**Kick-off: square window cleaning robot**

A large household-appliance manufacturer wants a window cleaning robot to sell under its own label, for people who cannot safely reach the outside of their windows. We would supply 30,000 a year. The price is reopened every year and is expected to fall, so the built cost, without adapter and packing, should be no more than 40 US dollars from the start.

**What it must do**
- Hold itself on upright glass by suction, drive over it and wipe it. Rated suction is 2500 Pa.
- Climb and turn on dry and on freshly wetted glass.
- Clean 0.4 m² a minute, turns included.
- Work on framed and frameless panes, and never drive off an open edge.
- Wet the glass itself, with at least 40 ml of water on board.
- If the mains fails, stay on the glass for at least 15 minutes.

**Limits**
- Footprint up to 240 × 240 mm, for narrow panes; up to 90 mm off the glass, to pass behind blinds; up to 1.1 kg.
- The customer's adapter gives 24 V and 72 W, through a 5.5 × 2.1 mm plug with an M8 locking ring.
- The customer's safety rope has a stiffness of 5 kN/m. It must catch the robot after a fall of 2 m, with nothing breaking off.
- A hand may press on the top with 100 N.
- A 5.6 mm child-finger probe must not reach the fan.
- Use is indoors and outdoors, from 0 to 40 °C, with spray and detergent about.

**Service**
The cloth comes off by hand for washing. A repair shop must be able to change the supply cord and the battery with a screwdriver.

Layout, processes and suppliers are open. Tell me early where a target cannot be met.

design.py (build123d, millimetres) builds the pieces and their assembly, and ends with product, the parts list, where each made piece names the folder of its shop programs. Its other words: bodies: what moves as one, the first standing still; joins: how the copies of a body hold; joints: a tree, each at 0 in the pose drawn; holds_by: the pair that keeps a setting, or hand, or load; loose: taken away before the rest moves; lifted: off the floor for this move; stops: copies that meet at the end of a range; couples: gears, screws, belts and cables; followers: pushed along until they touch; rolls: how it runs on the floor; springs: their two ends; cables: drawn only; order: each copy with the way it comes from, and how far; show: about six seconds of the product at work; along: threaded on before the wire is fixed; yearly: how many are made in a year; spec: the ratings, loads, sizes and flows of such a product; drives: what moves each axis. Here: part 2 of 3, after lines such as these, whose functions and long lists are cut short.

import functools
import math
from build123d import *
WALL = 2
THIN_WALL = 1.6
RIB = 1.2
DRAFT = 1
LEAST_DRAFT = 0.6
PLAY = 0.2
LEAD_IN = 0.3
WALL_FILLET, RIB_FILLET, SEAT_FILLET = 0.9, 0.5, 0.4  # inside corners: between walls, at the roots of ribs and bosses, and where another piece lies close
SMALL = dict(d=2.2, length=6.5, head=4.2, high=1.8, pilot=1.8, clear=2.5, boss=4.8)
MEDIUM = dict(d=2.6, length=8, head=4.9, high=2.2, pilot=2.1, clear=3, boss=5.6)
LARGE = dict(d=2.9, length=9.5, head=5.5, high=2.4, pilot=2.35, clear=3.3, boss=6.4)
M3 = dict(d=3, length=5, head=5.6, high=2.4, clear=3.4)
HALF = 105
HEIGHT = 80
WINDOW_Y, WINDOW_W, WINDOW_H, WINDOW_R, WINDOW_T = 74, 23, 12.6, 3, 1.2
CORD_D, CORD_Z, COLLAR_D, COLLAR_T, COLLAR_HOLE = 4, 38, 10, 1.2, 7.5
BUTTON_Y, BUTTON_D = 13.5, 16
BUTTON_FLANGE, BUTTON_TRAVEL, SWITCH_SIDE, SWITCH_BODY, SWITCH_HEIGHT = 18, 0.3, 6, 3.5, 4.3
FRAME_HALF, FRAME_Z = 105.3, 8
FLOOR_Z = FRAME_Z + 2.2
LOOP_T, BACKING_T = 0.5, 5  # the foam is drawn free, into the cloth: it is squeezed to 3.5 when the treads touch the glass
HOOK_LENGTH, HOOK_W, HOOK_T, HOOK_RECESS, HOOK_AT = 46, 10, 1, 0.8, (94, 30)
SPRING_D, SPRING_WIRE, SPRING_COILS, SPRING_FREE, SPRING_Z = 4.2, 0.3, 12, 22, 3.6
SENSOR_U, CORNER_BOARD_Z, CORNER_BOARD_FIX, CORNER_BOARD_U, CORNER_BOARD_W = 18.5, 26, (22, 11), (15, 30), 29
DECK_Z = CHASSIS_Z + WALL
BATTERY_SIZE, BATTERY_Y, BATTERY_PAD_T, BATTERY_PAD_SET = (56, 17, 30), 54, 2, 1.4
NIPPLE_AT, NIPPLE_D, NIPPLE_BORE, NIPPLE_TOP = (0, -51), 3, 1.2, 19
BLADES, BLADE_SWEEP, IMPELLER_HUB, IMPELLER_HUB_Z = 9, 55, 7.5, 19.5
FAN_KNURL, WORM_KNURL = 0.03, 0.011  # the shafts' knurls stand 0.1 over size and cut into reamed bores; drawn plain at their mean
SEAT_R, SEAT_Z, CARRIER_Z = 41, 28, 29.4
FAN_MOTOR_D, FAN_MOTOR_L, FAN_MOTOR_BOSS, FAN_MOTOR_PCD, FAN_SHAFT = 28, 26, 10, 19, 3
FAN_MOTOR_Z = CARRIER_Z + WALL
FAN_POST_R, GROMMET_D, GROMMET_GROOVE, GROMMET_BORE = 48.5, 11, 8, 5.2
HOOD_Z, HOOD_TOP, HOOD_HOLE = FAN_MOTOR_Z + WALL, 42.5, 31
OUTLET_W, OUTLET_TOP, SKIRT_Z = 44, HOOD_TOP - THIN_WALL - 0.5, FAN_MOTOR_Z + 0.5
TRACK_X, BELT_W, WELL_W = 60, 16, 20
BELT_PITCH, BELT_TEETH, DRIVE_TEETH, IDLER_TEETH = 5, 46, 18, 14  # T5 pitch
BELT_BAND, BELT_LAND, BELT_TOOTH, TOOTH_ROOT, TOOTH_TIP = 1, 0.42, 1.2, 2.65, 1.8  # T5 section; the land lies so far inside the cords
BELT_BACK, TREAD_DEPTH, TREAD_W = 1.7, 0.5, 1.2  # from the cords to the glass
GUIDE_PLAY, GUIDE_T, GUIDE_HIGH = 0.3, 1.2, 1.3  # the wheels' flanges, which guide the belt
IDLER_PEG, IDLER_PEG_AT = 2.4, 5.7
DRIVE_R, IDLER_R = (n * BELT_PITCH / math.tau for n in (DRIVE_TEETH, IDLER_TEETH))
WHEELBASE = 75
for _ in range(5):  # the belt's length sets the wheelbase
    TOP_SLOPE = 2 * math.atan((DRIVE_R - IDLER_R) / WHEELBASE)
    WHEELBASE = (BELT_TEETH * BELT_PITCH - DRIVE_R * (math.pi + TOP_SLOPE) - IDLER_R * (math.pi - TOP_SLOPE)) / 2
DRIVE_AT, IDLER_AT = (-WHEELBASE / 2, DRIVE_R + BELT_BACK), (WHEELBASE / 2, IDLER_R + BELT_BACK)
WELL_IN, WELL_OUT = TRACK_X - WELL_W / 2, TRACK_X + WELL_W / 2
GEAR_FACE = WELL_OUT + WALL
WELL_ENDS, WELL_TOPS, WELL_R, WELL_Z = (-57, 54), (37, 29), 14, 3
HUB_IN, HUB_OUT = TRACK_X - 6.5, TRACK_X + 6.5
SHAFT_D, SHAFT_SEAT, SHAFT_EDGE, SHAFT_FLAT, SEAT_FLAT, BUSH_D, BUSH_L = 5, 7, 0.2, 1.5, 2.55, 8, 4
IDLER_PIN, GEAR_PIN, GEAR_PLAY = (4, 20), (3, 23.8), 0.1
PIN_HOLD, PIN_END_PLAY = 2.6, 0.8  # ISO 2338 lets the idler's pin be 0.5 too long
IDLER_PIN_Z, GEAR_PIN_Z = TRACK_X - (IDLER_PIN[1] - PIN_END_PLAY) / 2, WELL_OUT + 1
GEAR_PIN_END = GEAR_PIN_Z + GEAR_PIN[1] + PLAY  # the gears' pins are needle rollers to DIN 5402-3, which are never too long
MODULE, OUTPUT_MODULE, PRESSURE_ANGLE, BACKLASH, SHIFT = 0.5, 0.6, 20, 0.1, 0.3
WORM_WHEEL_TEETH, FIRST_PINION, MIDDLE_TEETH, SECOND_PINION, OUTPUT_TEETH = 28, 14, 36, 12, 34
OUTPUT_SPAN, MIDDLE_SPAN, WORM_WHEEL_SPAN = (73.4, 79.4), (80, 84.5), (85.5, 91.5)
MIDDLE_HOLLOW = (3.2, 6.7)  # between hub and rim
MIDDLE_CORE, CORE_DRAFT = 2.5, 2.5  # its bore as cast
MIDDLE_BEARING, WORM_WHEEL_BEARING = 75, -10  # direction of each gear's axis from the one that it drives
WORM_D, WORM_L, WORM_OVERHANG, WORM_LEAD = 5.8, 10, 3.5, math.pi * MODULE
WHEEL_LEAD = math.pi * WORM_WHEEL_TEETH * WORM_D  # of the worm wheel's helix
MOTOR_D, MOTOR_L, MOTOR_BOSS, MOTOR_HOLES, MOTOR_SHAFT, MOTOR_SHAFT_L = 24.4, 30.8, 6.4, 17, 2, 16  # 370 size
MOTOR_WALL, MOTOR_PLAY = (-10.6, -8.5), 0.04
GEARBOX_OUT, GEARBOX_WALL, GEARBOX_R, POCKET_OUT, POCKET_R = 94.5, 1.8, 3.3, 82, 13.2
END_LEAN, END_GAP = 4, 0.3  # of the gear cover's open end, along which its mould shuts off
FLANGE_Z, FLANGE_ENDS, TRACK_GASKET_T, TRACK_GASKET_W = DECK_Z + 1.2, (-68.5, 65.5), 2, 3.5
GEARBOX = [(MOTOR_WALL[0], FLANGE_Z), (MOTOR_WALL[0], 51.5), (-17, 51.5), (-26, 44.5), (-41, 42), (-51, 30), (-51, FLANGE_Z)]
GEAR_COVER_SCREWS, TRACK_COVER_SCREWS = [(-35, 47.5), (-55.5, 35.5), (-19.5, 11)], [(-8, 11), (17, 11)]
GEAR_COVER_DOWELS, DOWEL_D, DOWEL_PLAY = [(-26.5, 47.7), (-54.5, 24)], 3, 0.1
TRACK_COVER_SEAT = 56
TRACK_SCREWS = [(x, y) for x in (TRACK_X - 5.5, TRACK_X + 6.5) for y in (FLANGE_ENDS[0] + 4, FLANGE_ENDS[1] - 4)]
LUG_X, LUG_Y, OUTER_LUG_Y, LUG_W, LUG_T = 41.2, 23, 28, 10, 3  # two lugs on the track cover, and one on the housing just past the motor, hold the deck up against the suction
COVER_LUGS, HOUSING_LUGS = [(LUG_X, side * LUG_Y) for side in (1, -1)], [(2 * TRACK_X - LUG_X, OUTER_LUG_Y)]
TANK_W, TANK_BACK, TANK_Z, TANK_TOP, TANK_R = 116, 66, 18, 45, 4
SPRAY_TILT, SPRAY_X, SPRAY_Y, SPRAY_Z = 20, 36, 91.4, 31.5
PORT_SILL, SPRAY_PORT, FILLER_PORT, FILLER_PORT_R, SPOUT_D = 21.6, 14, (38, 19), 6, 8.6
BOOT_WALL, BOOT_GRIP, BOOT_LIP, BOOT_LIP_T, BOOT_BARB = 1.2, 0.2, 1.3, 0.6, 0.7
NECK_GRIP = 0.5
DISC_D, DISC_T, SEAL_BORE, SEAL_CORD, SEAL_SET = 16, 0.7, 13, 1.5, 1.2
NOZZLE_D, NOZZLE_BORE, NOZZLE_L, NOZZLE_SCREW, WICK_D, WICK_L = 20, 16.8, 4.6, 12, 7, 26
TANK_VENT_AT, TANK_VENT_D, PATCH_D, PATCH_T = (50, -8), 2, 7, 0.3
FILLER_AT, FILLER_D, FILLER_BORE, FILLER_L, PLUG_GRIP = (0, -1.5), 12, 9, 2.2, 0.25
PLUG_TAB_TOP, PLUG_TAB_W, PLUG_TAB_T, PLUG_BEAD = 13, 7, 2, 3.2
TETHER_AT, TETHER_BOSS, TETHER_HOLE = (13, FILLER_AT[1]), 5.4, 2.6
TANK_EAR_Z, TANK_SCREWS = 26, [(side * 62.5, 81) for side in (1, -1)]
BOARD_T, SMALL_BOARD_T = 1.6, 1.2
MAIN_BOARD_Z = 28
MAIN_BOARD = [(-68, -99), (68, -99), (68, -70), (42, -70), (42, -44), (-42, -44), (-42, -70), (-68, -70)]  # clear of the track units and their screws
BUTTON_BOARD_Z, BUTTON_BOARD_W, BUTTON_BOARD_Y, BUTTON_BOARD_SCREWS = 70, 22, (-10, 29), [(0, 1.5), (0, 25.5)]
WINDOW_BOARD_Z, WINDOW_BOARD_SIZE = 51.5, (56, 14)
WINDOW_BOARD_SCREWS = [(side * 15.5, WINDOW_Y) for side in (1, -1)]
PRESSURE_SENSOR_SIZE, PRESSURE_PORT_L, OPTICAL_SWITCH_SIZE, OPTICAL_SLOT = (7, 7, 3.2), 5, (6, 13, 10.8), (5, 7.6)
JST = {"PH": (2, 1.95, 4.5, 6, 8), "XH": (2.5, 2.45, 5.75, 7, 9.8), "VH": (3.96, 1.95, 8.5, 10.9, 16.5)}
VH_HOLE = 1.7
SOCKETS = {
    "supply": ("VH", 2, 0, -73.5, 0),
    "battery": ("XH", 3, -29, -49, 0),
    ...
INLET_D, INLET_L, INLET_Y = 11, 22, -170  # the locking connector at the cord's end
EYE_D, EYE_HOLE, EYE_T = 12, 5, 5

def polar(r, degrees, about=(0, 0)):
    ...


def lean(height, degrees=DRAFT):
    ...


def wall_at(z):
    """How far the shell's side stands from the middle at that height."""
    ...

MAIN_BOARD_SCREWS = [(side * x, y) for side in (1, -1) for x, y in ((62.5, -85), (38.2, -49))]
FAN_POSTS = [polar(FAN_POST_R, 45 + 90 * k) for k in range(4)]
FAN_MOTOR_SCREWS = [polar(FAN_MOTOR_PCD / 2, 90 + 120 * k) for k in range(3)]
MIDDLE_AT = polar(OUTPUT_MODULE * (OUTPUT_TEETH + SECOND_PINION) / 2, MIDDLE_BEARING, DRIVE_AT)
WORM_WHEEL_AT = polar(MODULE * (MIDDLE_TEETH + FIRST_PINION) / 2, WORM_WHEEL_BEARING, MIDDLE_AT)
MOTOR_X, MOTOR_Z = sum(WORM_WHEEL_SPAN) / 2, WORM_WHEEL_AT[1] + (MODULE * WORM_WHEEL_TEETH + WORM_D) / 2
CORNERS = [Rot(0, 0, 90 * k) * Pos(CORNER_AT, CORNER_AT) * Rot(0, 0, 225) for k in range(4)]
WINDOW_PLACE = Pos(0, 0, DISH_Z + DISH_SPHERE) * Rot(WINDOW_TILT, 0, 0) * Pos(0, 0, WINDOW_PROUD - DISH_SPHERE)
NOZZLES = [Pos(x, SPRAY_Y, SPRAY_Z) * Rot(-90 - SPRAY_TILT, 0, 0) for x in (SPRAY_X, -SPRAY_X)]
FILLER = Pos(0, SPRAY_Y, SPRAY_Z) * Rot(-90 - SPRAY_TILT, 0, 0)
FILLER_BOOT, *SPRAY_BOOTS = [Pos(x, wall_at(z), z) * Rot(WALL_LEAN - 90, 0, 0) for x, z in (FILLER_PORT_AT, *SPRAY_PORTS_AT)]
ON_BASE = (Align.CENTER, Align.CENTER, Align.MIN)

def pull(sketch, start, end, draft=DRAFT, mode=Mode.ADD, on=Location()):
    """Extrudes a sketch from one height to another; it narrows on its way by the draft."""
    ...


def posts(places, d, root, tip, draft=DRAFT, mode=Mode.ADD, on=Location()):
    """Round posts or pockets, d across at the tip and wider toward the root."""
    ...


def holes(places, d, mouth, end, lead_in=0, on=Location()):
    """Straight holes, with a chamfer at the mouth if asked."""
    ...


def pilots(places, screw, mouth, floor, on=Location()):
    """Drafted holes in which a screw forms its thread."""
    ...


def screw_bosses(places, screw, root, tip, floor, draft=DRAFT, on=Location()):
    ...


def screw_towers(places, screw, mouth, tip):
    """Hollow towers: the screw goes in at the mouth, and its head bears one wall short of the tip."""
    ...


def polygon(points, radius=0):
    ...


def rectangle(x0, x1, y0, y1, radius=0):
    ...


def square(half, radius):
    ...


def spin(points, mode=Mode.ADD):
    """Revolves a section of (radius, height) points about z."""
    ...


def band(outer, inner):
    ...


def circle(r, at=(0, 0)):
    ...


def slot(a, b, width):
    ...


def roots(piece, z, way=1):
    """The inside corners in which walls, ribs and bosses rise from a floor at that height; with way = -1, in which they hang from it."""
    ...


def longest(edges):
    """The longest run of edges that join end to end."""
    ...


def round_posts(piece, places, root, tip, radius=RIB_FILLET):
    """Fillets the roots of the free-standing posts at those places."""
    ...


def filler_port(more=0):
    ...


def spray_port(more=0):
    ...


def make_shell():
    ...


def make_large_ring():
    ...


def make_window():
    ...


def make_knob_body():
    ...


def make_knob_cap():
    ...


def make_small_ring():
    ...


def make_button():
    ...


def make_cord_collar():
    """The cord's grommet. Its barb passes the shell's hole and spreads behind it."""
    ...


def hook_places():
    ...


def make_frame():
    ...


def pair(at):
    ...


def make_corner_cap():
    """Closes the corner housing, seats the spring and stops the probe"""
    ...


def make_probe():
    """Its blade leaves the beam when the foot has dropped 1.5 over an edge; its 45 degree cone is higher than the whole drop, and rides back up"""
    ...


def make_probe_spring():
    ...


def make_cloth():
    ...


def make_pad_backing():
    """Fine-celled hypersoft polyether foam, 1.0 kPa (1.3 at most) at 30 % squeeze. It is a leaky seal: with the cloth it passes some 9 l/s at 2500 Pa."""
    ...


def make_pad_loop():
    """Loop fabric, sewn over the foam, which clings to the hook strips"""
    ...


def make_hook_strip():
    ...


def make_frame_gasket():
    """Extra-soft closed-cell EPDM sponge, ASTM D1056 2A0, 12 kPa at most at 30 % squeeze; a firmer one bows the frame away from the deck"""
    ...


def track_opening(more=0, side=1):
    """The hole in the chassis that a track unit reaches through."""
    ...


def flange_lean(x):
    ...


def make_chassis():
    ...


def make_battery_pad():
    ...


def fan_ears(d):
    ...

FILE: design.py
def hood_outlets():
    """They blow to left and right, over the track motors; the hood is shut toward the main board and the battery."""
    return [Rot(0, 0, turn) * rectangle(SEAT_R - 12, SEAT_R + 2, *span) for turn in (0, 180) for span in ((RIB, OUTLET_W / 2), (-OUTLET_W / 2, -RIB))]


def make_fan_hood():
    with BuildPart() as hood:
        posts([(0, 0)], 2 * SEAT_R, HOOD_Z, HOOD_TOP)
        fillet(hood.edges().group_by(Axis.Z)[-1], WALL_FILLET + THIN_WALL)
        for ear in fan_ears(GROMMET_D):
            pull(ear, HOOD_Z, HOOD_Z + WALL, 0)
        fillet(roots(hood, HOOD_Z + WALL), WALL_FILLET)
        posts([(0, 0)], 2 * (SEAT_R - THIN_WALL), HOOD_Z, HOOD_TOP - THIN_WALL, mode=Mode.SUBTRACT)
        fillet(roots(hood, HOOD_TOP - THIN_WALL, -1), WALL_FILLET)
        pull(band(circle(SEAT_R), circle(SEAT_R - THIN_WALL + 0.2)), HOOD_Z, SKIRT_Z, 0)
        for outlet in hood_outlets():
            pull(outlet, HOOD_Z, OUTLET_TOP, 3, Mode.SUBTRACT)
            pull(outlet, HOOD_Z, SKIRT_Z, 0, Mode.SUBTRACT)
        holes([(0, 0)], HOOD_HOLE, HOOD_TOP, HOOD_Z)
        holes(FAN_POSTS, MEDIUM["clear"], HOOD_Z, HOOD_Z + WALL)
    return hood.part


def fan_gasket_outline():
    return band(circle(SEAT_R + 1), circle(SEAT_R - WALL - 1))


def make_fan_gasket():
    with BuildPart() as gasket:
        pull(fan_gasket_outline(), 0, TRACK_GASKET_T, 0)
    return gasket.part


# Track units


def well_outline(inward=0, below=0):
    (back, front), (high, low) = WELL_ENDS, WELL_TOPS
    with BuildSketch(mode=Mode.PRIVATE) as sketch:
        add(polygon([(back + inward, WELL_Z - below), (front - inward, WELL_Z - below), (front - inward, low - inward), (back + inward, high - inward)]))
        fillet(sketch.vertices().sort_by(Axis.Y)[-2:], WELL_R - inward)
    return sketch.sketch


def gear_cover_ears():
    return [slot(at, root, 7.5) for at, root in zip(GEAR_COVER_SCREWS + GEAR_COVER_DOWELS, [(-35, 38), (-46, 27), (-28, 12.5), (-33, 45), (-48, 24)])]


MOTOR_FACE = Pos(MOTOR_WALL[1], MOTOR_Z, MOTOR_X) * Rot(0, -90, 0)  # z along the motor's shaft
MOTOR_SCREWS = [(0, side * MOTOR_HOLES / 2) for side in (1, -1)]
UPRIGHT = Rot(-90, 0, 0)  # z is the robot's z
FLANGE_HOLES = [(y, -x) for x, y in TRACK_SCREWS]


def pin_seat(at, d, mouth, floor):
    """Straight where it holds the pin's end, and drafted from there."""
    holes([at], d, mouth, floor, LEAD_IN)
    if abs(floor - mouth) > PIN_HOLD + 2 * LEAD_IN:
        posts([at], d, mouth, floor + math.copysign(PIN_HOLD, mouth - floor), LEAST_DRAFT, Mode.SUBTRACT)


def lugs(places, root):
    """Forks that stand out from that face, open along the mould's pull."""
    for x, y in places:
        half, tip, beyond = MEDIUM["clear"] / 2, x + math.copysign(3, x - root), x + math.copysign(4, x - root)
        pull(rectangle(y - LUG_W / 2, y + LUG_W / 2, FLANGE_Z + flange_lean(root), FLANGE_Z + LUG_T), root, tip, LEAST_DRAFT)
        holes([(y, -x)], 2 * half, FLANGE_Z, FLANGE_Z + LUG_T, on=UPRIGHT)
        pull(polygon([(y - half, -x), (y + half, -x), (y + half + 0.1, -beyond), (y - half - 0.1, -beyond)]), FLANGE_Z, FLANGE_Z + LUG_T, 0, Mode.SUBTRACT, UPRIGHT)


def motor_slot(d, play=PLAY):
    """Open outward, which is the way the motor goes in."""
    return slot((0, 0), (MOTOR_BOSS, 0), d + play)


def beyond_gear_cover(gap=0):
    """All that lies past the gear cover's open end, which leans away from the motor wall toward the partition."""
    end, far = MOTOR_WALL[0] + gap, WELL_ENDS[1]
    section = polygon([(end - lean(GEARBOX_OUT - GEAR_FACE, END_LEAN), GEAR_FACE), (far, GEAR_FACE), (far, GEARBOX_OUT), (end, GEARBOX_OUT)])
    with BuildPart(mode=Mode.PRIVATE) as beyond:
        extrude(Plane.XZ * section, amount=HEIGHT, both=True)
    return beyond.part


@functools.cache
def make_right_track_housing():
    (back, front), top = WELL_ENDS, FLANGE_Z + WALL
    wall_back = MOTOR_WALL[1] + 0.6
    with BuildSketch() as partition:
        add([well_outline(), polygon([(wall_back, FLANGE_Z), (wall_back, GEARBOX[1][1]), *GEARBOX[2:]]), *gear_cover_ears()])
    # Two cheeks brace the motor wall and close the gearbox along the cover's end
    with BuildPart() as cheeks:
        for y in (FLANGE_Z, GEARBOX[1][1] - GEARBOX_WALL):
            pull(rectangle(MOTOR_WALL[0] - WALL, MOTOR_WALL[1], y, y + GEARBOX_WALL), GEAR_FACE, GEARBOX_OUT, LEAST_DRAFT)
        add(beyond_gear_cover(END_GAP), mode=Mode.INTERSECT)
    with BuildPart() as housing:
        pull(partition.sketch, WELL_OUT, GEAR_FACE, 0)
        # Belt well
        pull(band(well_outline(), well_outline(WALL, 1)), WELL_OUT, WELL_IN, LEAST_DRAFT)
        fillet(longest(roots(housing, WELL_OUT, -1)), WALL_FILLET)
        # Flanges and motor wall
        for start, end in ((FLANGE_ENDS[0], back + 1), (front - 1, FLANGE_ENDS[1])):
            pull(rectangle(start, end, FLANGE_Z, top), GEAR_FACE, WELL_IN, LEAST_DRAFT)
            fillet(housing.edges(Select.NEW).filter_by(lambda edge: edge.length > WELL_W / 2), SEAT_FILLET)
        pull(rectangle(MOTOR_WALL[0], wall_back, FLANGE_Z, GEARBOX[1][1]), GEAR_FACE, GEARBOX_OUT, LEAST_DRAFT)
        fillet(roots(housing, GEAR_FACE).filter_by(Axis.Y), WALL_FILLET)
        add(cheeks.solids())
        pull(rectangle(MOTOR_WALL[0] + 1, front - WALL, FLANGE_Z, top), GEAR_FACE, GEAR_FACE + 4.5, LEAST_DRAFT)
        fillet(roots(housing, GEAR_FACE).sort_by(SortBy.LENGTH)[-2:], SEAT_FILLET)
        pull(rectangle(front - 2 * WALL, front + 5, FLANGE_Z, top), GEAR_FACE, GEAR_FACE + 4.5, LEAST_DRAFT)
        holes(FLANGE_HOLES, MEDIUM["clear"], FLANGE_Z - 1, top + 1, on=UPRIGHT)
        lugs(HOUSING_LUGS, GEAR_FACE)
        # Skid, and bosses for bush, pins and screws
        skid = BELT_BACK + BELT_LAND + BELT_TOOTH + PLAY
        pull(slot((DRIVE_AT[0] + 12, skid + 0.9), (IDLER_AT[0] - 10.5, skid + 0.9), 1.8), WELL_OUT, WELL_IN + 0.5, LEAST_DRAFT)
        fillet(roots(housing, WELL_OUT, -1).filter_by(lambda edge: edge.center().Y < skid + WALL), SEAT_FILLET)
        gear_pins = ((MIDDLE_AT, OUTPUT_SPAN[0] - PLAY), (WORM_WHEEL_AT, OUTPUT_SPAN[1]))
        for places, d, root, tip in (
            ([DRIVE_AT], BUSH_D + 3.4, WELL_OUT, HUB_OUT + PLAY),
            ([IDLER_AT], IDLER_PIN[0] + 3.4, WELL_OUT, HUB_OUT + PLAY),
            (TRACK_COVER_SCREWS, MEDIUM["boss"], WELL_OUT, TRACK_COVER_SEAT),
            (GEAR_COVER_SCREWS, MEDIUM["boss"], WELL_OUT, GEAR_FACE - 8.2),
            *[([at], GEAR_PIN[0] + 3, GEAR_FACE, tip) for at, tip in gear_pins],
        ):
            posts(places, d, root, tip)
            round_posts(housing, places, root, tip)
        holes([DRIVE_AT], BUSH_D - 0.08, HUB_OUT + PLAY, HUB_OUT + PLAY + BUSH_L, LEAD_IN)
        holes([DRIVE_AT], SHAFT_D + 0.6, HUB_OUT, GEAR_FACE)
        pin_seat(IDLER_AT, IDLER_PIN[0], HUB_OUT + PLAY, IDLER_PIN_Z + IDLER_PIN[1])
        for at, tip in gear_pins:
            pin_seat(at, GEAR_PIN[0], tip, GEAR_PIN_Z)
        pilots(TRACK_COVER_SCREWS, MEDIUM, TRACK_COVER_SEAT, WELL_OUT)
        pilots(GEAR_COVER_SCREWS, MEDIUM, GEAR_FACE, GEAR_FACE - 7)
        # Dowels that locate the gear cover, and with it the pins' outer ends
        posts(GEAR_COVER_DOWELS, DOWEL_D, GEAR_FACE, GEAR_FACE + WALL, 0)
        posts(GEAR_COVER_DOWELS, DOWEL_D - 2 * 0.5, GEAR_FACE + WALL, GEAR_FACE + WALL + 0.5, 45)
        # In the motor wall: a flat seat, a slot for the motor's boss, two M3 holes 17 apart
        pull(motor_slot(MOTOR_D), 0, -1, 0, Mode.SUBTRACT, MOTOR_FACE)
        pull(motor_slot(MOTOR_BOSS, MOTOR_PLAY), -1, 2 * WALL, 0, Mode.SUBTRACT, MOTOR_FACE)
        holes(MOTOR_SCREWS, M3["clear"], 0, 2 * WALL, on=MOTOR_FACE)
    return housing.part


@functools.cache
def make_right_track_cover():
    outside = WELL_IN - WALL
    with BuildPart() as cover:
        pull(well_outline(0.2), WELL_IN, outside, 0)
        pull(rectangle(WELL_ENDS[0] - 5, WELL_ENDS[1] + 5, FLANGE_Z + flange_lean(WELL_IN), FLANGE_Z + WALL), WELL_IN, outside - 4, LEAST_DRAFT)
        lugs(COVER_LUGS, WELL_IN)
        posts([DRIVE_AT], BUSH_D + 3.4, WELL_IN, HUB_IN - PLAY)
        holes([DRIVE_AT], BUSH_D - 0.08, HUB_IN - PLAY, HUB_IN - PLAY - BUSH_L, LEAD_IN)
        posts([IDLER_AT], IDLER_PIN[0] + 3.4, WELL_IN, HUB_IN - PLAY)
        pin_seat(IDLER_AT, IDLER_PIN[0], HUB_IN - PLAY, IDLER_PIN_Z - PIN_END_PLAY)
        screw_towers(TRACK_COVER_SCREWS, MEDIUM, outside, TRACK_COVER_SEAT)
    return cover.part


def gearbox_outline(inward=0):
    """The gear cover's side view, drawn on past its open end."""
    with BuildSketch(mode=Mode.PRIVATE) as sketch:
        add(polygon([(x + 2 * GEARBOX_R if x == MOTOR_WALL[0] else x, y) for x, y in GEARBOX]))
        if inward:
            offset(amount=-inward, kind=Kind.INTERSECTION)
        fillet(sketch.vertices(), GEARBOX_R - inward)
    return sketch.sketch


@functools.cache
def make_right_gear_cover():
    inside, pocket_floor = GEARBOX_OUT - WALL, POCKET_OUT - WALL
    with BuildPart() as room:
        pull(gearbox_outline(GEARBOX_WALL), GEAR_FACE, inside, LEAST_DRAFT)
        fillet(room.edges().group_by(Axis.Z)[-1], WALL_FILLET)
    with BuildPart() as pocket:
        posts([DRIVE_AT], 2 * (POCKET_R - WALL), GEAR_FACE, pocket_floor)
        fillet(pocket.edges().group_by(Axis.Z)[-1], WALL_FILLET)
    with BuildPart() as cover:
        pull(gearbox_outline(), GEAR_FACE, GEARBOX_OUT, LEAST_DRAFT)
        fillet(cover.edges().group_by(Axis.Z)[-1], WALL_FILLET + GEARBOX_WALL)
        pull(rectangle(WELL_ENDS[0] - 5, GEARBOX[-1][0] + GEARBOX_R + 1, FLANGE_Z, FLANGE_Z + GEARBOX_WALL), GEAR_FACE, POCKET_OUT + 4.5, LEAST_DRAFT)
        fillet(cover.edges(Select.NEW).sort_by(SortBy.LENGTH)[-1], WALL_FILLET)
        posts([DRIVE_AT], 2 * POCKET_R - 0.4, GEAR_FACE, POCKET_OUT)
        fillet(roots(cover, POCKET_OUT), SEAT_FILLET)
        for ear in gear_cover_ears():
            pull(ear, GEAR_FACE, GEAR_FACE + WALL, 0)
        for hollow in (room.part, pocket.part, beyond_gear_cover()):
            add(hollow, mode=Mode.SUBTRACT)
        for at, tip in ((MIDDLE_AT, MIDDLE_SPAN[1] + PLAY), (WORM_WHEEL_AT, WORM_WHEEL_SPAN[1] + PLAY)):
            for root, end, draft in ((inside, tip, DRAFT), (GEARBOX_OUT, GEAR_PIN_END + 1.4, 10)):
                posts([at], GEAR_PIN[0] + 3, root, end, draft)
                round_posts(cover, [at], root, end)
            pin_seat(at, GEAR_PIN[0], tip, GEAR_PIN_END)
        holes(GEAR_COVER_SCREWS, MEDIUM["clear"], GEAR_FACE, GEAR_FACE + WALL)
        holes(GEAR_COVER_DOWELS, DOWEL_D + DOWEL_PLAY, GEAR_FACE, GEAR_FACE + WALL, LEAD_IN)
    return cover.part


def other_hand(right):
    with BuildPart() as left:
        add(right)
        mirror(about=Plane.XY, mode=Mode.REPLACE)
    return left.part


def make_left_track_housing():
    return other_hand(make_right_track_housing())


def make_left_track_cover():
    return other_hand(make_right_track_cover())


def make_left_gear_cover():
    return other_hand(make_right_gear_cover())


def track_gasket_outline():
    return band(track_opening(TRACK_GASKET_W), track_opening())


def make_track_gasket():
    """Of the same extra-soft sponge as the frame gasket."""
    with BuildPart() as gasket:
        pull(track_gasket_outline(), 0, TRACK_GASKET_T, 0)
    return gasket.part

def gear_outline(teeth, module, shift=0, less=0):
    """Involute teeth, the first of them on +x; less is taken off all round."""
    pitch, angle = teeth * module / 2, math.radians(PRESSURE_ANGLE)
    base, tip, root = pitch * math.cos(angle), pitch + module * (1 + shift) - less, pitch - module * (1.25 - shift) - less
    involute = lambda a: math.tan(a) - a
    thick = module * (math.pi / 2 + 2 * shift * math.tan(angle)) - BACKLASH / 2 - 2 * less / math.cos(angle)
    half = lambda r: math.degrees(thick / (2 * pitch) + involute(angle) - involute(math.acos(min(base / r, 1))))
    start = max(base, root - 0.05)
    radii = [start + (tip - start) * f for f in (0, 0.1, 0.3, 0.6, 1)]
    with BuildSketch(mode=Mode.PRIVATE) as tooth:
        with BuildLine():
            left, right = [Spline(*[polar(r, side * half(r)) for r in radii]) for side in (1, -1)]
            ThreePointArc(left @ 1, (tip, 0), right @ 1)
            Polyline(left @ 0, polar(root - 0.2, half(start)), polar(root - 0.2, -half(start)), right @ 0)
        make_face()
    with BuildSketch(mode=Mode.PRIVATE) as sketch:
        Circle(root)
        with PolarLocations(0, teeth):
            add(tooth.sketch)
    return sketch.sketch


def core_out(inner, outer, face, floor):
    """A ring-shaped hollow between a wheel's hub and its rim."""
    slope = lean(face - floor)
    spin([(inner, face), (outer, face), (outer - slope, floor), (inner + slope, floor)], Mode.SUBTRACT)


def flat_bore(d, flat, flats=1):
    with BuildSketch(mode=Mode.PRIVATE) as sketch:
        Circle(d / 2)
        with PolarLocations(0, flats):
            add(rectangle(flat, d, -d, d), mode=Mode.SUBTRACT)
    return sketch.sketch


def make_worm_wheel(hobbed=True):
    """Its teeth wind to the right at the worm's lead angle, 4.9 degrees."""
    start, end = WORM_WHEEL_SPAN
    twist = 360 * (end - start) / WHEEL_LEAD
    section = Pos(0, 0, start) * Rot(0, 0, -twist / 2) * gear_outline(WORM_WHEEL_TEETH, MODULE)
    with BuildPart() as gear:
        if hobbed:
            add(Solid.extrude_linear_with_rotation(section.face(), (0, 0, start), (0, 0, end - start), twist))
        else:
            posts([(0, 0)], MODULE * (WORM_WHEEL_TEETH + 2), start, end, LEAST_DRAFT)
        pull(gear_outline(FIRST_PINION, MODULE, SHIFT), start, OUTPUT_SPAN[1] + PLAY, 0)
        core_out(3, 5, end, start + 2.5)
        holes([(0, 0)], GEAR_PIN[0] + GEAR_PLAY, end, OUTPUT_SPAN[1], LEAD_IN)
    return gear.part


def make_middle_gear(reamed=True):
    """Of zinc, since its pinion passes the track's whole torque on 12 small teeth; it runs between two acetal mates, on a steel pin."""
    start, end = MIDDLE_SPAN
    with BuildPart() as gear:
        for teeth, tip in (((MIDDLE_TEETH, MODULE, -SHIFT), end), ((SECOND_PINION, OUTPUT_MODULE, SHIFT), OUTPUT_SPAN[0])):
            loft([Pos(0, 0, z) * gear_outline(*teeth, lean(z - start, LEAST_DRAFT)) for z in (start, tip)], ruled=True)
        core_out(*MIDDLE_HOLLOW, end, start + WALL)
        for mouth in (end, OUTPUT_SPAN[0]):
            posts([(0, 0)], MIDDLE_CORE, mouth, start, CORE_DRAFT, Mode.SUBTRACT)
        if reamed:
            holes([(0, 0)], GEAR_PIN[0] + GEAR_PLAY, end, OUTPUT_SPAN[0], LEAD_IN)
    return gear.part


def make_output_gear():
    start, end = OUTPUT_SPAN
    with BuildPart() as gear:
        pull(gear_outline(OUTPUT_TEETH, OUTPUT_MODULE, -SHIFT), start, end, 0)
        core_out(4.3, 7.4, start, start + 1.9)
        core_out(4.3, 7.4, end, end - 1.9)
        pull(flat_bore(SHAFT_D - 0.06, SHAFT_FLAT, 2), start, end, 0, Mode.SUBTRACT)
    return gear.part


WORM_GROOVE = WORM_LEAD / 2 + 0.04  # width at the pitch circle; the rest of the backlash comes off the wheel
WORM_TIP, WORM_ROOT = WORM_D / 2 + MODULE, WORM_D / 2 - 1.25 * MODULE


def groove_width(r):
    return WORM_GROOVE + 2 * (r - WORM_D / 2) * math.tan(math.radians(PRESSURE_ANGLE))


def make_worm():
    """One start, right hand; the groove crosses +x at z = 0."""
    over = WORM_TIP + 0.1
    with BuildPart() as turn:
        section = Plane.XZ * polygon([(WORM_ROOT, -groove_width(WORM_ROOT) / 2), (over, -groove_width(over) / 2), (over, groove_width(over) / 2), (WORM_ROOT, groove_width(WORM_ROOT) / 2)])
        with BuildLine():
            Helix(WORM_LEAD, WORM_LEAD, WORM_D / 2)
        sweep(section, is_frenet=True)
    with BuildPart() as worm:
        posts([(0, 0)], 2 * WORM_TIP, 0, WORM_L, 0)
        chamfer(worm.edges().filter_by(GeomType.CIRCLE), MODULE)
        for k in range(-1, math.ceil(WORM_L / WORM_LEAD) + 1):
            add(Pos(0, 0, k * WORM_LEAD) * turn.part, mode=Mode.SUBTRACT)
        holes([(0, 0)], MOTOR_SHAFT, WORM_L, 0, 0.2)
    return worm.part


SHAFT_SPAN = (HUB_IN - BUSH_L + 0.3, OUTPUT_SPAN[1])


def make_drive_shaft():
    (start, end), r, seat = SHAFT_SPAN, SHAFT_D / 2, SHAFT_SEAT / 2
    with BuildPart() as shaft:
        spin([(0, start), (r - LEAD_IN, start), (r, start + LEAD_IN), (r, HUB_IN), (seat - SHAFT_EDGE, HUB_IN), (seat, HUB_IN + SHAFT_EDGE), (seat, HUB_OUT - SHAFT_EDGE), (seat - SHAFT_EDGE, HUB_OUT), (r, HUB_OUT), (r, end - LEAD_IN), (r - LEAD_IN, end), (0, end)])
        pull(rectangle(SEAT_FLAT, SHAFT_SEAT, -seat, seat), HUB_IN, HUB_OUT, 0, Mode.SUBTRACT)
        for side in (1, -1):
            pull(rectangle(side * SHAFT_FLAT, side * SHAFT_SEAT, -seat, seat), OUTPUT_SPAN[0], end, 0, Mode.SUBTRACT)
    return shaft.part


GUIDE_Z = TRACK_X + BELT_W / 2 + GUIDE_PLAY


def half_wheel(teeth, hub):
    """Half of a T5 pulley: web, hub, grooved rim and one flange. Two lie web to web, the second put on after the belt. The first groove lies on +x."""
    r, depth = teeth * BELT_PITCH / math.tau - BELT_LAND, BELT_TOOTH + PLAY
    inner, face = r - depth - THIN_WALL, GUIDE_Z + GUIDE_T
    with BuildSketch() as rim:
        Circle(r)
        with PolarLocations(r, teeth):
            add(polygon([(0.2, -TOOTH_ROOT / 2 - 0.25), (0.2, TOOTH_ROOT / 2 + 0.25), (-depth, TOOTH_TIP / 2 + 0.1), (-depth, -TOOTH_TIP / 2 - 0.1)]), mode=Mode.SUBTRACT)
    with BuildPart() as wheel:
        pull(rim.sketch, GUIDE_Z, TRACK_X, LEAST_DRAFT)
        spin([(0, GUIDE_Z), (r + PLAY, GUIDE_Z), (r + GUIDE_HIGH, GUIDE_Z + PLAY), (r + GUIDE_HIGH, face), (0, face)])
        core_out(hub / 2, inner, face, TRACK_X + RIB)
        holes([(0, 0)], hub + 0.1, HUB_OUT, face)
    return wheel.part


def make_drive_wheel():
    blank = half_wheel(DRIVE_TEETH, SHAFT_SEAT + 2 * WALL)
    with BuildPart() as wheel:
        add(blank)
        pull(flat_bore(SHAFT_SEAT - 0.06, SEAT_FLAT), TRACK_X, HUB_OUT, 0, Mode.SUBTRACT)
    return wheel.part


def make_idler():
    """The peg of each half is pressed into the hole of the other; the bosses of housing and cover also shut the pair in."""
    blank = half_wheel(IDLER_TEETH, IDLER_PIN[0] + 3.4)
    with BuildPart() as wheel:
        add(blank)
        holes([(0, 0)], IDLER_PIN[0] + PLAY, HUB_OUT, TRACK_X, LEAD_IN)
        posts([(0, IDLER_PEG_AT)], IDLER_PEG, TRACK_X, TRACK_X - WALL, 0)
        posts([(0, -IDLER_PEG_AT)], IDLER_PEG + 2.4, TRACK_X + RIB / 2, TRACK_X + WALL + 0.5)
        holes([(0, -IDLER_PEG_AT)], IDLER_PEG - 0.09, TRACK_X, TRACK_X + WALL + 0.5, LEAD_IN)
    return wheel.part


def belt_place(run):
    """The place on the pitch line so far round the belt from under the drive wheel; its x points outward."""
    top = 90 - math.degrees(TOP_SLOPE)
    on_idler, on_top = run - WHEELBASE, run - WHEELBASE - IDLER_R * (math.pi - TOP_SLOPE)
    if on_idler < 0:
        return Pos(DRIVE_AT[0] + run, BELT_BACK) * Rot(0, 0, -90)
    if on_top < 0:
        return Pos(*IDLER_AT) * Rot(0, 0, math.degrees(on_idler / IDLER_R) - 90) * Pos(IDLER_R, 0)
    if on_top < WHEELBASE:
        return Pos(*IDLER_AT) * Rot(0, 0, top) * Pos(IDLER_R, on_top)
    return Pos(*DRIVE_AT) * Rot(0, 0, top + math.degrees((on_top - WHEELBASE) / DRIVE_R)) * Pos(DRIVE_R, 0)


def belt_loop(out):
    top = 90 - math.degrees(TOP_SLOPE)
    with BuildSketch(mode=Mode.PRIVATE) as sketch:
        with BuildLine():
            front = ThreePointArc(*[polar(IDLER_R + out, a, IDLER_AT) for a in (-90, 0, top)])
            back = ThreePointArc(*[polar(DRIVE_R + out, a, DRIVE_AT) for a in (top, 180, 270)])
            Line(front @ 1, back @ 0)
            Line(back @ 1, front @ 0)
        make_face()
    return sketch.sketch


def make_belt():
    """The bought timing belt. Its cords stretch 0.2 % under the tracks' peak pull, so it runs on fixed centres."""
    with BuildSketch() as section:
        add(band(belt_loop(BELT_BAND - BELT_LAND), belt_loop(-BELT_LAND)))
        with Locations(*[belt_place(k * BELT_PITCH) for k in range(BELT_TEETH)]):
            add(polygon([(-BELT_LAND + 0.1, -TOOTH_ROOT / 2), (-BELT_LAND + 0.1, TOOTH_ROOT / 2), (-BELT_LAND - BELT_TOOTH, TOOTH_TIP / 2), (-BELT_LAND - BELT_TOOTH, -TOOTH_TIP / 2)]))
    with BuildPart() as belt:
        pull(section.sketch, -BELT_W / 2, BELT_W / 2, 0)
    return belt.part


def make_tread():
    """Ribbed silicone on the belt's primed back. Drawn and moulded in its running shape rather than as a round ring"""
    with BuildSketch() as section:
        add(band(belt_loop(BELT_BACK), belt_loop(BELT_BAND - BELT_LAND)))
        with Locations(*[belt_place(k * BELT_PITCH) for k in range(BELT_TEETH)]):
            add(rectangle(BELT_BACK - TREAD_DEPTH, BELT_BACK + 1, -TREAD_W / 2, TREAD_W / 2), mode=Mode.SUBTRACT)
    with BuildPart() as tread:
        pull(section.sketch, -BELT_W / 2, BELT_W / 2, 0)
    return tread.part


# Tank and spray


TANK_VIEW = Rot(90, 0, 0)  # the tank is drawn from behind: y is the robot's z, and z its -y
TANK_RIM = TANK_VIEW.inverse() * FILLER * Pos(0, 0, -THIN_WALL)
NOZZLE_SCREWS = [(side * NOZZLE_SCREW, 0) for side in (1, -1)]
SEAL_STACK = 2 * SEAL_SET + DISC_T


def tank_section(inward=0):
    return rectangle(inward - TANK_W / 2, TANK_W / 2 - inward, TANK_Z + inward, TANK_TOP - inward, TANK_R - inward)


def make_tank():
    """A tray of 55 ml, whose slanting rim aims the nozzles at the glass."""
    front = -SPRAY_Y - 4
    with BuildPart() as tank:
        pull(tank_section(), front, -TANK_BACK, LEAST_DRAFT)
        fillet(tank.edges().group_by(Axis.Z)[-1], WALL_FILLET + THIN_WALL)
        for x, y in TANK_SCREWS:
            pull(rectangle(x - 5.5, x + 5.5, TANK_EAR_Z - lean(front + y, LEAST_DRAFT), TANK_EAR_Z + WALL + lean(front + y, LEAST_DRAFT)), front, 4.5 - y, LEAST_DRAFT)
        pull(tank_section(THIN_WALL), front, -TANK_BACK - THIN_WALL, LEAST_DRAFT, Mode.SUBTRACT)
        fillet(roots(tank, -TANK_BACK - THIN_WALL, -1), WALL_FILLET)
        pull(square(TANK_W, 1), 0, TANK_TOP, 0, Mode.SUBTRACT, TANK_RIM)
        holes(TANK_SCREWS, MEDIUM["clear"], TANK_EAR_Z - 1, TANK_EAR_Z + WALL + 1, on=TANK_VIEW.inverse())
    return tank.part


LID_EDGES = [(SPRAY_Z - z) / math.cos(math.radians(SPRAY_TILT)) + lean(THIN_WALL, SPRAY_TILT) for z in (TANK_TOP, TANK_Z)]


def make_tank_lid():
    """The tank's front, with the nozzle seats, the filler and the vent."""
    plan = lambda side, top, bottom: rectangle(side - TANK_W / 2, TANK_W / 2 - side, LID_EDGES[0] + top, LID_EDGES[1] - bottom, max(TANK_R - side, 1))
    with BuildPart() as lid:
        pull(plan(0, 0, 0), -THIN_WALL, 0, 0)
        pull(band(plan(1.8, 2.3, 2), plan(3, 3.5, 3.2)), -THIN_WALL, -THIN_WALL - 1, 0)
        fillet(roots(lid, -THIN_WALL, -1), PLAY)
        nozzles = [Pos(x, 0) for x in (SPRAY_X, -SPRAY_X)]
        for nozzle in nozzles:
            posts([(0, 0)], NOZZLE_D, 0, NOZZLE_L, on=nozzle)
            screw_bosses(NOZZLE_SCREWS, SMALL, 0, NOZZLE_L, NOZZLE_L + THIN_WALL - SMALL["length"] - 0.5, on=nozzle)
            posts([(0, 0)], NOZZLE_BORE, NOZZLE_L, 0, mode=Mode.SUBTRACT, on=nozzle)
        fillet(roots(lid, 0), SEAT_FILLET)
        for nozzle in nozzles:
            holes([(0, 0)], WICK_D - PLAY, 0, -THIN_WALL, on=nozzle)
            pull(rectangle(-1.4, 1.4, -NOZZLE_D / 2 - 1, -NOZZLE_BORE / 2 + 1), NOZZLE_L, 0.5, mode=Mode.SUBTRACT, on=nozzle)  # way for the disc's lead
        holes([TANK_VENT_AT], TANK_VENT_D, 0, -THIN_WALL)
        for at, outside, bore in ((FILLER_AT, FILLER_D, FILLER_BORE), (TETHER_AT, TETHER_BOSS, TETHER_HOLE)):
            posts([at], outside, 0, FILLER_L)
            posts([at], bore, FILLER_L, -THIN_WALL, LEAST_DRAFT, Mode.SUBTRACT)
    return lid.part


def make_nozzle_cap():
    top, spout = NOZZLE_L + THIN_WALL, NOZZLE_L + 5
    with BuildSketch() as plate:
        Circle(NOZZLE_D / 2)
        add(slot(*NOZZLE_SCREWS, 6))
    with BuildPart() as cap:
        pull(plate.sketch, NOZZLE_L, top, 0)
        spin([(SEAL_BORE / 2 - 0.2, SEAL_STACK), (NOZZLE_BORE / 2 - 0.15, SEAL_STACK), (NOZZLE_BORE / 2 - 0.1, NOZZLE_L), (SEAL_BORE / 2 - 0.3, NOZZLE_L)])
        posts([(0, 0)], SPOUT_D, top, spout, 5)
        posts([(0, 0)], 5, spout, NOZZLE_L, 6, Mode.SUBTRACT)
        holes(NOZZLE_SCREWS, SMALL["clear"], NOZZLE_L, top)
    return cap.part


def make_filler_plug():
    """Finger and thumb pinch its beaded tab inside the boot; a strap and a barbed peg keep it on the tank."""
    bore, head, top, inside = FILLER_BORE / 2, FILLER_D / 2, FILLER_L + RIB, -THIN_WALL
    peg, reach, bead = TETHER_HOLE / 2, TETHER_AT[0] - FILLER_AT[0], PLUG_TAB_TOP - PLUG_BEAD / 2
    with BuildPart() as tether:
        spin([(0, FILLER_L), (peg + 0.15, FILLER_L), (peg + 0.15, inside), (peg + 0.6, inside), (peg + 0.6, inside - 0.4), (peg - 0.4, inside - 1.8), (0, inside - 1.8)])
    with BuildPart() as plug:
        spin([(bore - RIB, inside), (bore - 0.3, inside), (bore + PLUG_GRIP, inside + 0.8), (bore + PLUG_GRIP, FILLER_L), (head, FILLER_L), (head, top - 0.4), (head - 0.4, top), (0, top), (0, FILLER_L), (bore - RIB - 0.1, FILLER_L)])
        pull(slot((head - 1, 0), (reach, 0), TETHER_BOSS - 1), FILLER_L, top, 0)
        add(Pos(reach, 0) * tether.part)
        pull(rectangle(-PLUG_TAB_T / 2, PLUG_TAB_T / 2, -PLUG_TAB_W / 2, PLUG_TAB_W / 2), top, bead, 0)
        extrude(Plane.XZ * circle(PLUG_BEAD / 2, (0, bead)), amount=PLUG_TAB_W / 2, both=True)
    return plug.part


def boot(port, floor, necks):
    """A cup that is buttoned into a port of the shell from outside. Its slanting floor grips the necks behind, so that spills and drips stay out of the robot."""
    deep, all_round = HALF - SPRAY_Y + 8, square(TANK_W / 2, 1)
    with BuildPart() as room:
        pull(port(BOOT_GRIP - BOOT_WALL), BOOT_LIP_T, -deep, 0)
        pull(all_round, BOOT_WALL, -deep, 0, Mode.SUBTRACT, floor)
    with BuildPart() as cup:
        pull(port(BOOT_GRIP), 0, -deep, 0)
        pull(port(BOOT_LIP), 0, BOOT_LIP_T, 0)
        pull(port(BOOT_BARB), -WALL - 0.1, -WALL - 1.7, 20)
        pull(all_round, 0, -2 * deep, 0, Mode.SUBTRACT, floor)
        add(room.part, mode=Mode.SUBTRACT)
        for at, d in necks:
            holes([at], d - 2 * NECK_GRIP, 0, BOOT_WALL, on=floor)
    return cup.part


FILLER_FLOOR, SPRAY_FLOOR = FILLER_BOOT.inverse() * FILLER, SPRAY_BOOTS[0].inverse() * NOZZLES[0] * Pos(0, 0, NOZZLE_L + THIN_WALL)


def make_filler_boot():
    return boot(filler_port, FILLER_FLOOR, [(FILLER_AT, FILLER_D), (TETHER_AT, TETHER_BOSS)])


def make_spray_boot():
    return boot(spray_port, SPRAY_FLOOR, [((0, 0), SPOUT_D + 0.6)])


# Bare boards


def bare_board(shape, thickness, places, screw):
    with BuildPart() as board:
        pull(shape, 0, thickness, 0)
        holes(places, screw["clear"], 0, thickness)
    return board.part


def corners_of(x0, x1, y0, y1):
    return [(x0, y0), (x1, y0), (x1, y1), (x0, y1)]


BOARD_R = 2
BUTTON_BOARD = corners_of(-BUTTON_BOARD_W / 2, BUTTON_BOARD_W / 2, *BUTTON_BOARD_Y)
WINDOW_BOARD = corners_of(-WINDOW_BOARD_SIZE[0] / 2, WINDOW_BOARD_SIZE[0] / 2, WINDOW_Y - WINDOW_BOARD_SIZE[1] / 2, WINDOW_Y + WINDOW_BOARD_SIZE[1] / 2)
CORNER_BOARD = corners_of(*CORNER_BOARD_U, -CORNER_BOARD_W / 2, CORNER_BOARD_W / 2)


def make_main_board():
    """Of the parts' holes, only the supply socket's are large enough to be drawn."""
    series, _, x, y, _ = SOCKETS["supply"]
    with BuildPart() as board:
        add(bare_board(polygon(MAIN_BOARD, BOARD_R), BOARD_T, MAIN_BOARD_SCREWS, MEDIUM))
        holes([(x + side * JST[series][0] / 2, y) for side in (1, -1)], VH_HOLE, 0, BOARD_T)
    return board.part


def make_button_board():
    return bare_board(polygon(BUTTON_BOARD, BOARD_R), BOARD_T, BUTTON_BOARD_SCREWS, SMALL)


def make_window_board():
    return bare_board(polygon(WINDOW_BOARD, BOARD_R), SMALL_BOARD_T, WINDOW_BOARD_SCREWS, SMALL)


def make_corner_board():
    return bare_board(polygon(CORNER_BOARD, BOARD_R), SMALL_BOARD_T, pair(CORNER_BOARD_FIX), SMALL)


# Bought parts


def make_screw(size, point=True):
    """Pan head with a cross recess; the origin is under the head."""
    r, length, head, high = size["d"] / 2, size["length"], size["head"] / 2, size["high"]
    tip = [(0.2 * r, -length), (r, 1.6 * r - length)] if point else [(r - 0.35, -length), (r, 0.35 - length)]
    with BuildPart() as screw:
        spin([(0, -length), *tip, (r, 0), (head, 0), (head, 0.55 * high), (0.65 * head, high), (0, high)])
        with Locations(Pos(0, 0, high), Pos(0, 0, high) * Rot(0, 0, 90)):
            Box(head, 0.22 * head, high, mode=Mode.SUBTRACT)
    return screw.part


def make_pin(d, length):
    with BuildPart() as pin:
        posts([(0, 0)], d, 0, length, 0)
        chamfer(pin.edges().filter_by(GeomType.CIRCLE), d / 10)
    return pin.part


def make_sleeve(bore, outside, length, edge=0):
    with BuildPart() as sleeve:
        posts([(0, 0)], outside, 0, length, 0)
        if edge:
            chamfer(sleeve.edges().filter_by(GeomType.CIRCLE), edge)
        if bore:
            holes([(0, 0)], bore, 0, length)
    return sleeve.part


MOTOR_TERMINALS = [(0, side * 8) for side in (1, -1)]


def make_track_motor():
    """Can, magnets and brush cap."""
    r, boss, bore = MOTOR_D / 2, MOTOR_BOSS / 2, MOTOR_SHAFT / 2 + 0.03
    with BuildPart() as motor:
        spin([(bore, 1.7), (boss, 1.7), (boss, 0), (r - 0.8, 0), (r, -0.8), (r, -MOTOR_L), (boss, -MOTOR_L), (boss, -MOTOR_L - 1.7), (bore, -MOTOR_L - 1.7), (bore, 2 - MOTOR_L), (8.3, 2 - MOTOR_L), (8.3, -4.5), (bore, -4.5)])
        holes(MOTOR_SCREWS, M3["d"], 0, -3.6)
        for x, y in MOTOR_TERMINALS:
            pull(rectangle(x - 1, x + 1, y - 0.2, y + 0.2), -MOTOR_L, -MOTOR_L - 3.5, 0)
    return motor.part


def make_track_rotor():
    """Shaft with its knurled end, armature and commutator."""
    r, knurl, end = MOTOR_SHAFT / 2, (MOTOR_SHAFT + WORM_KNURL) / 2, -MOTOR_L - 1
    with BuildPart() as rotor:
        spin([(0, MOTOR_SHAFT_L), (r - 0.2, MOTOR_SHAFT_L), (knurl, MOTOR_SHAFT_L - 0.3), (knurl, 6), (r, 6), (r, -4.7), (2, -4.7), (2, -5.5), (7.9, -7), (7.9, -21), (2.2, -23), (2.2, 2.2 - MOTOR_L), (r, 2.2 - MOTOR_L), (r, end), (0, end)])
    return rotor.part


def make_fan_motor():
    """Case, stator, bearings and driver; the shaft points to -z."""
    r, boss, bore = FAN_MOTOR_D / 2, FAN_MOTOR_BOSS / 2, FAN_SHAFT / 2 + 0.02
    with BuildPart() as motor:
        spin([(bore, -1.5), (boss, -1.5), (boss, 0), (r - 0.5, 0), (r, 0.5), (r, FAN_MOTOR_L - 1.5), (r - 1.5, FAN_MOTOR_L), (bore, FAN_MOTOR_L), (bore, FAN_MOTOR_L - 5), (6, FAN_MOTOR_L - 5), (6, 5), (bore, 5)])
        holes(FAN_MOTOR_SCREWS, M3["d"], 0, 4.2)
    return motor.part


def make_fan_rotor():
    """Shaft with its knurled end, and magnet."""
    r, knurl, tip = FAN_SHAFT / 2, (FAN_SHAFT + FAN_KNURL) / 2, IMPELLER_HUB_Z - FAN_MOTOR_Z
    with BuildPart() as rotor:
        spin([(0, tip), (r - LEAD_IN, tip), (knurl, tip + LEAD_IN), (knurl, -4), (r, -4), (r, 5.1), (2.5, 5.1), (2.5, 6), (5.6, 6), (5.6, FAN_MOTOR_L - 6), (2.5, FAN_MOTOR_L - 6), (2.5, FAN_MOTOR_L - 5.1), (r, FAN_MOTOR_L - 5.1), (r, FAN_MOTOR_L - 1), (0, FAN_MOTOR_L - 1)])
    return rotor.part


def make_grommet():
    bore, groove, r = GROMMET_BORE / 2 + 0.05, GROMMET_GROOVE / 2, GROMMET_D / 2
    with BuildPart() as grommet:
        spin([(bore, -WALL), (r - 1, -WALL), (r, -1), (r, 0), (groove, 0), (groove, WALL), (r, WALL), (r, WALL + 1), (r - 1, 2 * WALL), (bore, 2 * WALL)])
    return grommet.part


def make_battery():
    with BuildPart() as pack:
        Box(*BATTERY_SIZE, align=ON_BASE)
        fillet(pack.edges(), 1.5)
    return pack.part


def make_seal():
    with BuildPart() as seal:
        Torus((SEAL_BORE + SEAL_CORD) / 2, SEAL_CORD / 2)
    return seal.part


def make_spray_disc():
    """A piezo ring on a perforated steel plate."""
    with BuildPart() as disc:
        posts([(0, 0)], DISC_D, 0, DISC_T, 0)
        holes([(0, 0)], 8, DISC_T, 0.25)
    return disc.part


def make_optical_switch():
    with BuildPart() as switch:
        Box(*OPTICAL_SWITCH_SIZE, align=ON_BASE)
        pull(rectangle(-4, 4, -OPTICAL_SLOT[0] / 2, OPTICAL_SLOT[0] / 2), OPTICAL_SWITCH_SIZE[2], OPTICAL_SWITCH_SIZE[2] - OPTICAL_SLOT[1], 0, Mode.SUBTRACT)
    return switch.part


def make_pressure_sensor():
    height = PRESSURE_SENSOR_SIZE[2]
    with BuildPart() as sensor:
        Box(*PRESSURE_SENSOR_SIZE, align=ON_BASE)
        posts([(0, 0)], NIPPLE_D, height, height + PRESSURE_PORT_L, 0)
        holes([(0, 0)], NIPPLE_BORE, height + PRESSURE_PORT_L, height - 1)
    return sensor.part


def make_tactile_switch():
    with BuildPart() as switch:
        Box(SWITCH_SIDE, SWITCH_SIDE, SWITCH_BODY, align=ON_BASE)
        holes([(0, 0)], 3.6, SWITCH_BODY, 1)
        holes([(0, 0)], 4.4, SWITCH_BODY - 1, 1)
    return switch.part


def make_switch_plunger():
    with BuildPart() as plunger:
        spin([(0, 1 + BUTTON_TRAVEL), (2.15, 1 + BUTTON_TRAVEL), (2.15, SWITCH_BODY - 1), (1.75, SWITCH_BODY - 1), (1.75, SWITCH_HEIGHT), (0, SWITCH_HEIGHT)])
    return plunger.part


def jst_size(series, ways):
    pitch, end, width, height, mated = JST[series]
    return pitch * (ways - 1) / 2 + end, width / 2, height, mated


def plug_outline(series, ways, tight=0):
    """The rib on one side is the key."""
    x, y, _, _ = jst_size(series, ways)
    return rectangle(0.6 - x - tight, x - 0.6 + tight, 0.6 - y - tight, y - 0.6 + tight) + rectangle(-0.6, 0.6, 0, y)


def make_socket(series, ways):
    x, y, height, _ = jst_size(series, ways)
    with BuildPart() as socket:
        Box(2 * x, 2 * y, height, align=ON_BASE)
        pull(plug_outline(series, ways), height, 1.5, 0, Mode.SUBTRACT)
    return socket.part


def make_plug(series, ways):
    x, y, height, mated = jst_size(series, ways)
    with BuildPart() as plug:
        pull(plug_outline(series, ways, 0.02), 1.5, height + 0.5, 0)
        pull(rectangle(-x, x, 0.4 - y, y - 0.4), height + 0.5, mated, 0)
    return plug.part


def make_inlet():
    """5.5 x 2.1 barrel socket with an M8 locking thread, and the eye for the safety rope; the cord's strain member is looped round the eye inside the moulding."""
    r = INLET_D / 2
    with BuildPart() as inlet:
        spin([(0, 0), (CORD_D / 2 + 0.8, 0), (r - 1.2, 7), (r, 8), (r, INLET_L), (4, INLET_L), (4, INLET_L + 7), (2.8, INLET_L + 7), (2.8, INLET_L - 3), (1, INLET_L - 3), (1, INLET_L + 6), (0, INLET_L + 6)])
        eye = Pos(0, 0, 15) * Rot(90, 0, 0)
        pull(slot((EYE_D / 2 + 3, 0), (r + 4.5, 0), EYE_D), -EYE_T / 2, EYE_T / 2, 0, on=eye)
        holes([(r + 4.5, 0)], EYE_HOLE, -EYE_T / 2, EYE_T / 2, on=eye)
    return inlet.part


# Places of the copies

SIDES = {"right": 1, "left": -1}
OVER = Rot(180, 0, 0)
SIDE_VIEW = Plane.YZ.location
DRIVE_TURN = -90


def meshed(turn, teeth, bearing, mate):
    """How far a gear is turned that lies at that bearing from one with so many teeth."""
    return bearing + 180 + 180 / mate - (turn - bearing) * teeth / mate


MIDDLE_TURN = meshed(DRIVE_TURN, OUTPUT_TEETH, MIDDLE_BEARING, SECOND_PINION)
WORM_WHEEL_TURN = meshed(MIDDLE_TURN, MIDDLE_TEETH, WORM_WHEEL_BEARING, FIRST_PINION)
WORM_TURN = 90 - 360 * WORM_OVERHANG / WORM_LEAD - (90 - WORM_WHEEL_TURN) * WORM_WHEEL_TEETH
IDLER_TURN = -90 + math.degrees((-WHEELBASE % BELT_PITCH) / IDLER_R)


def across(places, z=0, turn=0):
    """Places in the right track unit, then in the left; their z points outward."""
    return [SIDE_VIEW * Pos(*at) * Rot(0, 0, turn) * hand * Pos(0, 0, z) for hand in (Location(), OVER) for at in places]


def at_height(places, z, turn=Location()):
    return [Pos(x, y, z) * turn for x, y in places]


def socket_places(series, ways):
    return [Pos(x, y, MAIN_BOARD_Z + BOARD_T) * Rot(0, 0, turn) for *kind, x, y, turn in SOCKETS.values() if kind == [series, ways]]


MOTORS = [Pos(side * MOTOR_X, MOTOR_WALL[1], MOTOR_Z) * Rot(90, 0, 0) for side in SIDES.values()]
FLIPPED = Pos(0, 0, 2 * TRACK_X) * OVER  # a wheel's inner half

if __name__ == "__main__":
    small, medium, large, m3 = make_screw(SMALL), make_screw(MEDIUM), make_screw(LARGE), make_screw(M3, point=False)
    corner_cap, probe, probe_spring, corner_board, optical_switch = make_corner_cap(), make_probe(), make_probe_spring(), make_corner_board(), make_optical_switch()
    motor, rotor, worm, worm_wheel, middle_gear, output_gear = make_track_motor(), make_track_rotor(), make_worm(), make_worm_wheel(), make_middle_gear(), make_output_gear()
    shaft, drive_wheel, idler, belt, tread, track_gasket = make_drive_shaft(), make_drive_wheel(), make_idler(), make_belt(), make_tread(), make_track_gasket()
    bush, gear_pin, idler_pin = make_sleeve(SHAFT_D + 0.06, BUSH_D, BUSH_L, 0.2), make_pin(*GEAR_PIN), make_pin(*IDLER_PIN)
    hook_strip, grommet, battery_pad = make_hook_strip(), make_grommet(), make_battery_pad()
    nozzle_cap, spray_boot, seal, spray_disc, wick = make_nozzle_cap(), make_spray_boot(), make_seal(), make_spray_disc(), make_sleeve(0, WICK_D, WICK_L, LEAD_IN)
    sockets, plugs = [{kind: make(*kind) for kind in {place[:2] for place in SOCKETS.values()}} for make in (make_socket, make_plug)]
    assembly = Compound(children=[
        Location() * make_frame(),  # Frame-1
        Location() * make_shell(),  # Shell-1
        Location() * make_large_ring(),  # Large ring-1
        WINDOW_PLACE * make_window(),  # Window-1
        Location() * make_knob_body(),  # Knob body-1

        Location() * make_knob_cap(),  # Knob cap-1
        Location() * make_small_ring(),  # Small ring-1
        Pos(0, BUTTON_Y) * make_button(),  # Button-1
        Pos(0, -wall_at(CORD_Z), CORD_Z) * Rot(90, 0, 0) * make_cord_collar(),  # Cord collar-1
        Pos(0, INLET_Y, INLET_D / 2) * Rot(90, 0, 0) * make_inlet(),  # Supply connector-1
        Location() * make_cloth(),  # Cloth-1
        Pos(0, 0, FRAME_Z - LOOP_T - BACKING_T) * make_pad_backing(),  # Pad backing-1
        Pos(0, 0, FRAME_Z - LOOP_T) * make_pad_loop(),  # Pad loop-1
        *[place * Pos(0, 0, FRAME_Z + HOOK_RECESS - HOOK_T) * hook_strip for place in hook_places()],  # Hook strip
        *[corner * corner_cap for corner in CORNERS],  # Corner cap
        *[corner * probe for corner in CORNERS],  # Probe
        *[corner * Pos(0, 0, SPRING_Z) * probe_spring for corner in CORNERS],  # Probe spring
        *[corner * Pos(0, 0, CORNER_BOARD_Z) * corner_board for corner in CORNERS],  # Corner board
        *[corner * Pos(SENSOR_U, 0, CORNER_BOARD_Z) * OVER * optical_switch for corner in CORNERS],  # Optical switch
        Pos(0, 0, FLOOR_Z) * make_frame_gasket(),  # Frame gasket-1
        Location() * make_chassis(),  # Chassis-1
        Pos(0, 0, DECK_Z) * track_gasket,  # Track gasket-1
        Pos(0, 0, DECK_Z + TRACK_GASKET_T) * Rot(0, 180, 0) * track_gasket,  # Track gasket-2
        SIDE_VIEW * make_right_track_housing(),  # Right track housing-1
        SIDE_VIEW * make_left_track_housing(),  # Left track housing-1
        SIDE_VIEW * make_right_track_cover(),  # Right track cover-1
        SIDE_VIEW * make_left_track_cover(),  # Left track cover-1
        SIDE_VIEW * make_right_gear_cover(),  # Right gear cover-1
        SIDE_VIEW * make_left_gear_cover(),  # Left gear cover-1
        *[place * motor for place in MOTORS],  # Track motor
        *[place * rotor for place in MOTORS],  # Track motor rotor
        *[Pos(side * MOTOR_X, WORM_WHEEL_AT[0] - WORM_OVERHANG, MOTOR_Z) * UPRIGHT * Rot(0, 0, WORM_TURN) * worm for side in SIDES.values()],  # Worm
        *[place * worm_wheel for place in across([WORM_WHEEL_AT], turn=WORM_WHEEL_TURN)],  # Worm wheel
        *[place * middle_gear for place in across([MIDDLE_AT], turn=MIDDLE_TURN)],  # Middle gear
        *[place * output_gear for place in across([DRIVE_AT], turn=DRIVE_TURN)],  # Output gear
        *[place * shaft for place in across([DRIVE_AT], turn=DRIVE_TURN)],  # Drive shaft
        *[place * half * drive_wheel for half in (Location(), FLIPPED) for place in across([DRIVE_AT], turn=DRIVE_TURN)],  # Drive wheel
        *[place * half * idler for half in (Location(), FLIPPED) for place in across([IDLER_AT], turn=IDLER_TURN)],  # Idler
        *[Pos(side * TRACK_X, 0) * SIDE_VIEW * belt for side in SIDES.values()],  # Belt
        *[Pos(side * TRACK_X, 0) * SIDE_VIEW * tread for side in SIDES.values()],  # Tread
        *[place * bush for z in (HUB_OUT + PLAY, HUB_IN - PLAY - BUSH_L) for place in across([DRIVE_AT], z)],  # Bush
        *[place * gear_pin for place in across([MIDDLE_AT, WORM_WHEEL_AT], GEAR_PIN_Z)],  # Gear pin
        *[place * idler_pin for place in across([IDLER_AT], IDLER_PIN_Z)],  # Idler pin
        Pos(0, 0, SEAT_Z - 0.3) * make_fan_gasket(),  # Fan gasket-1
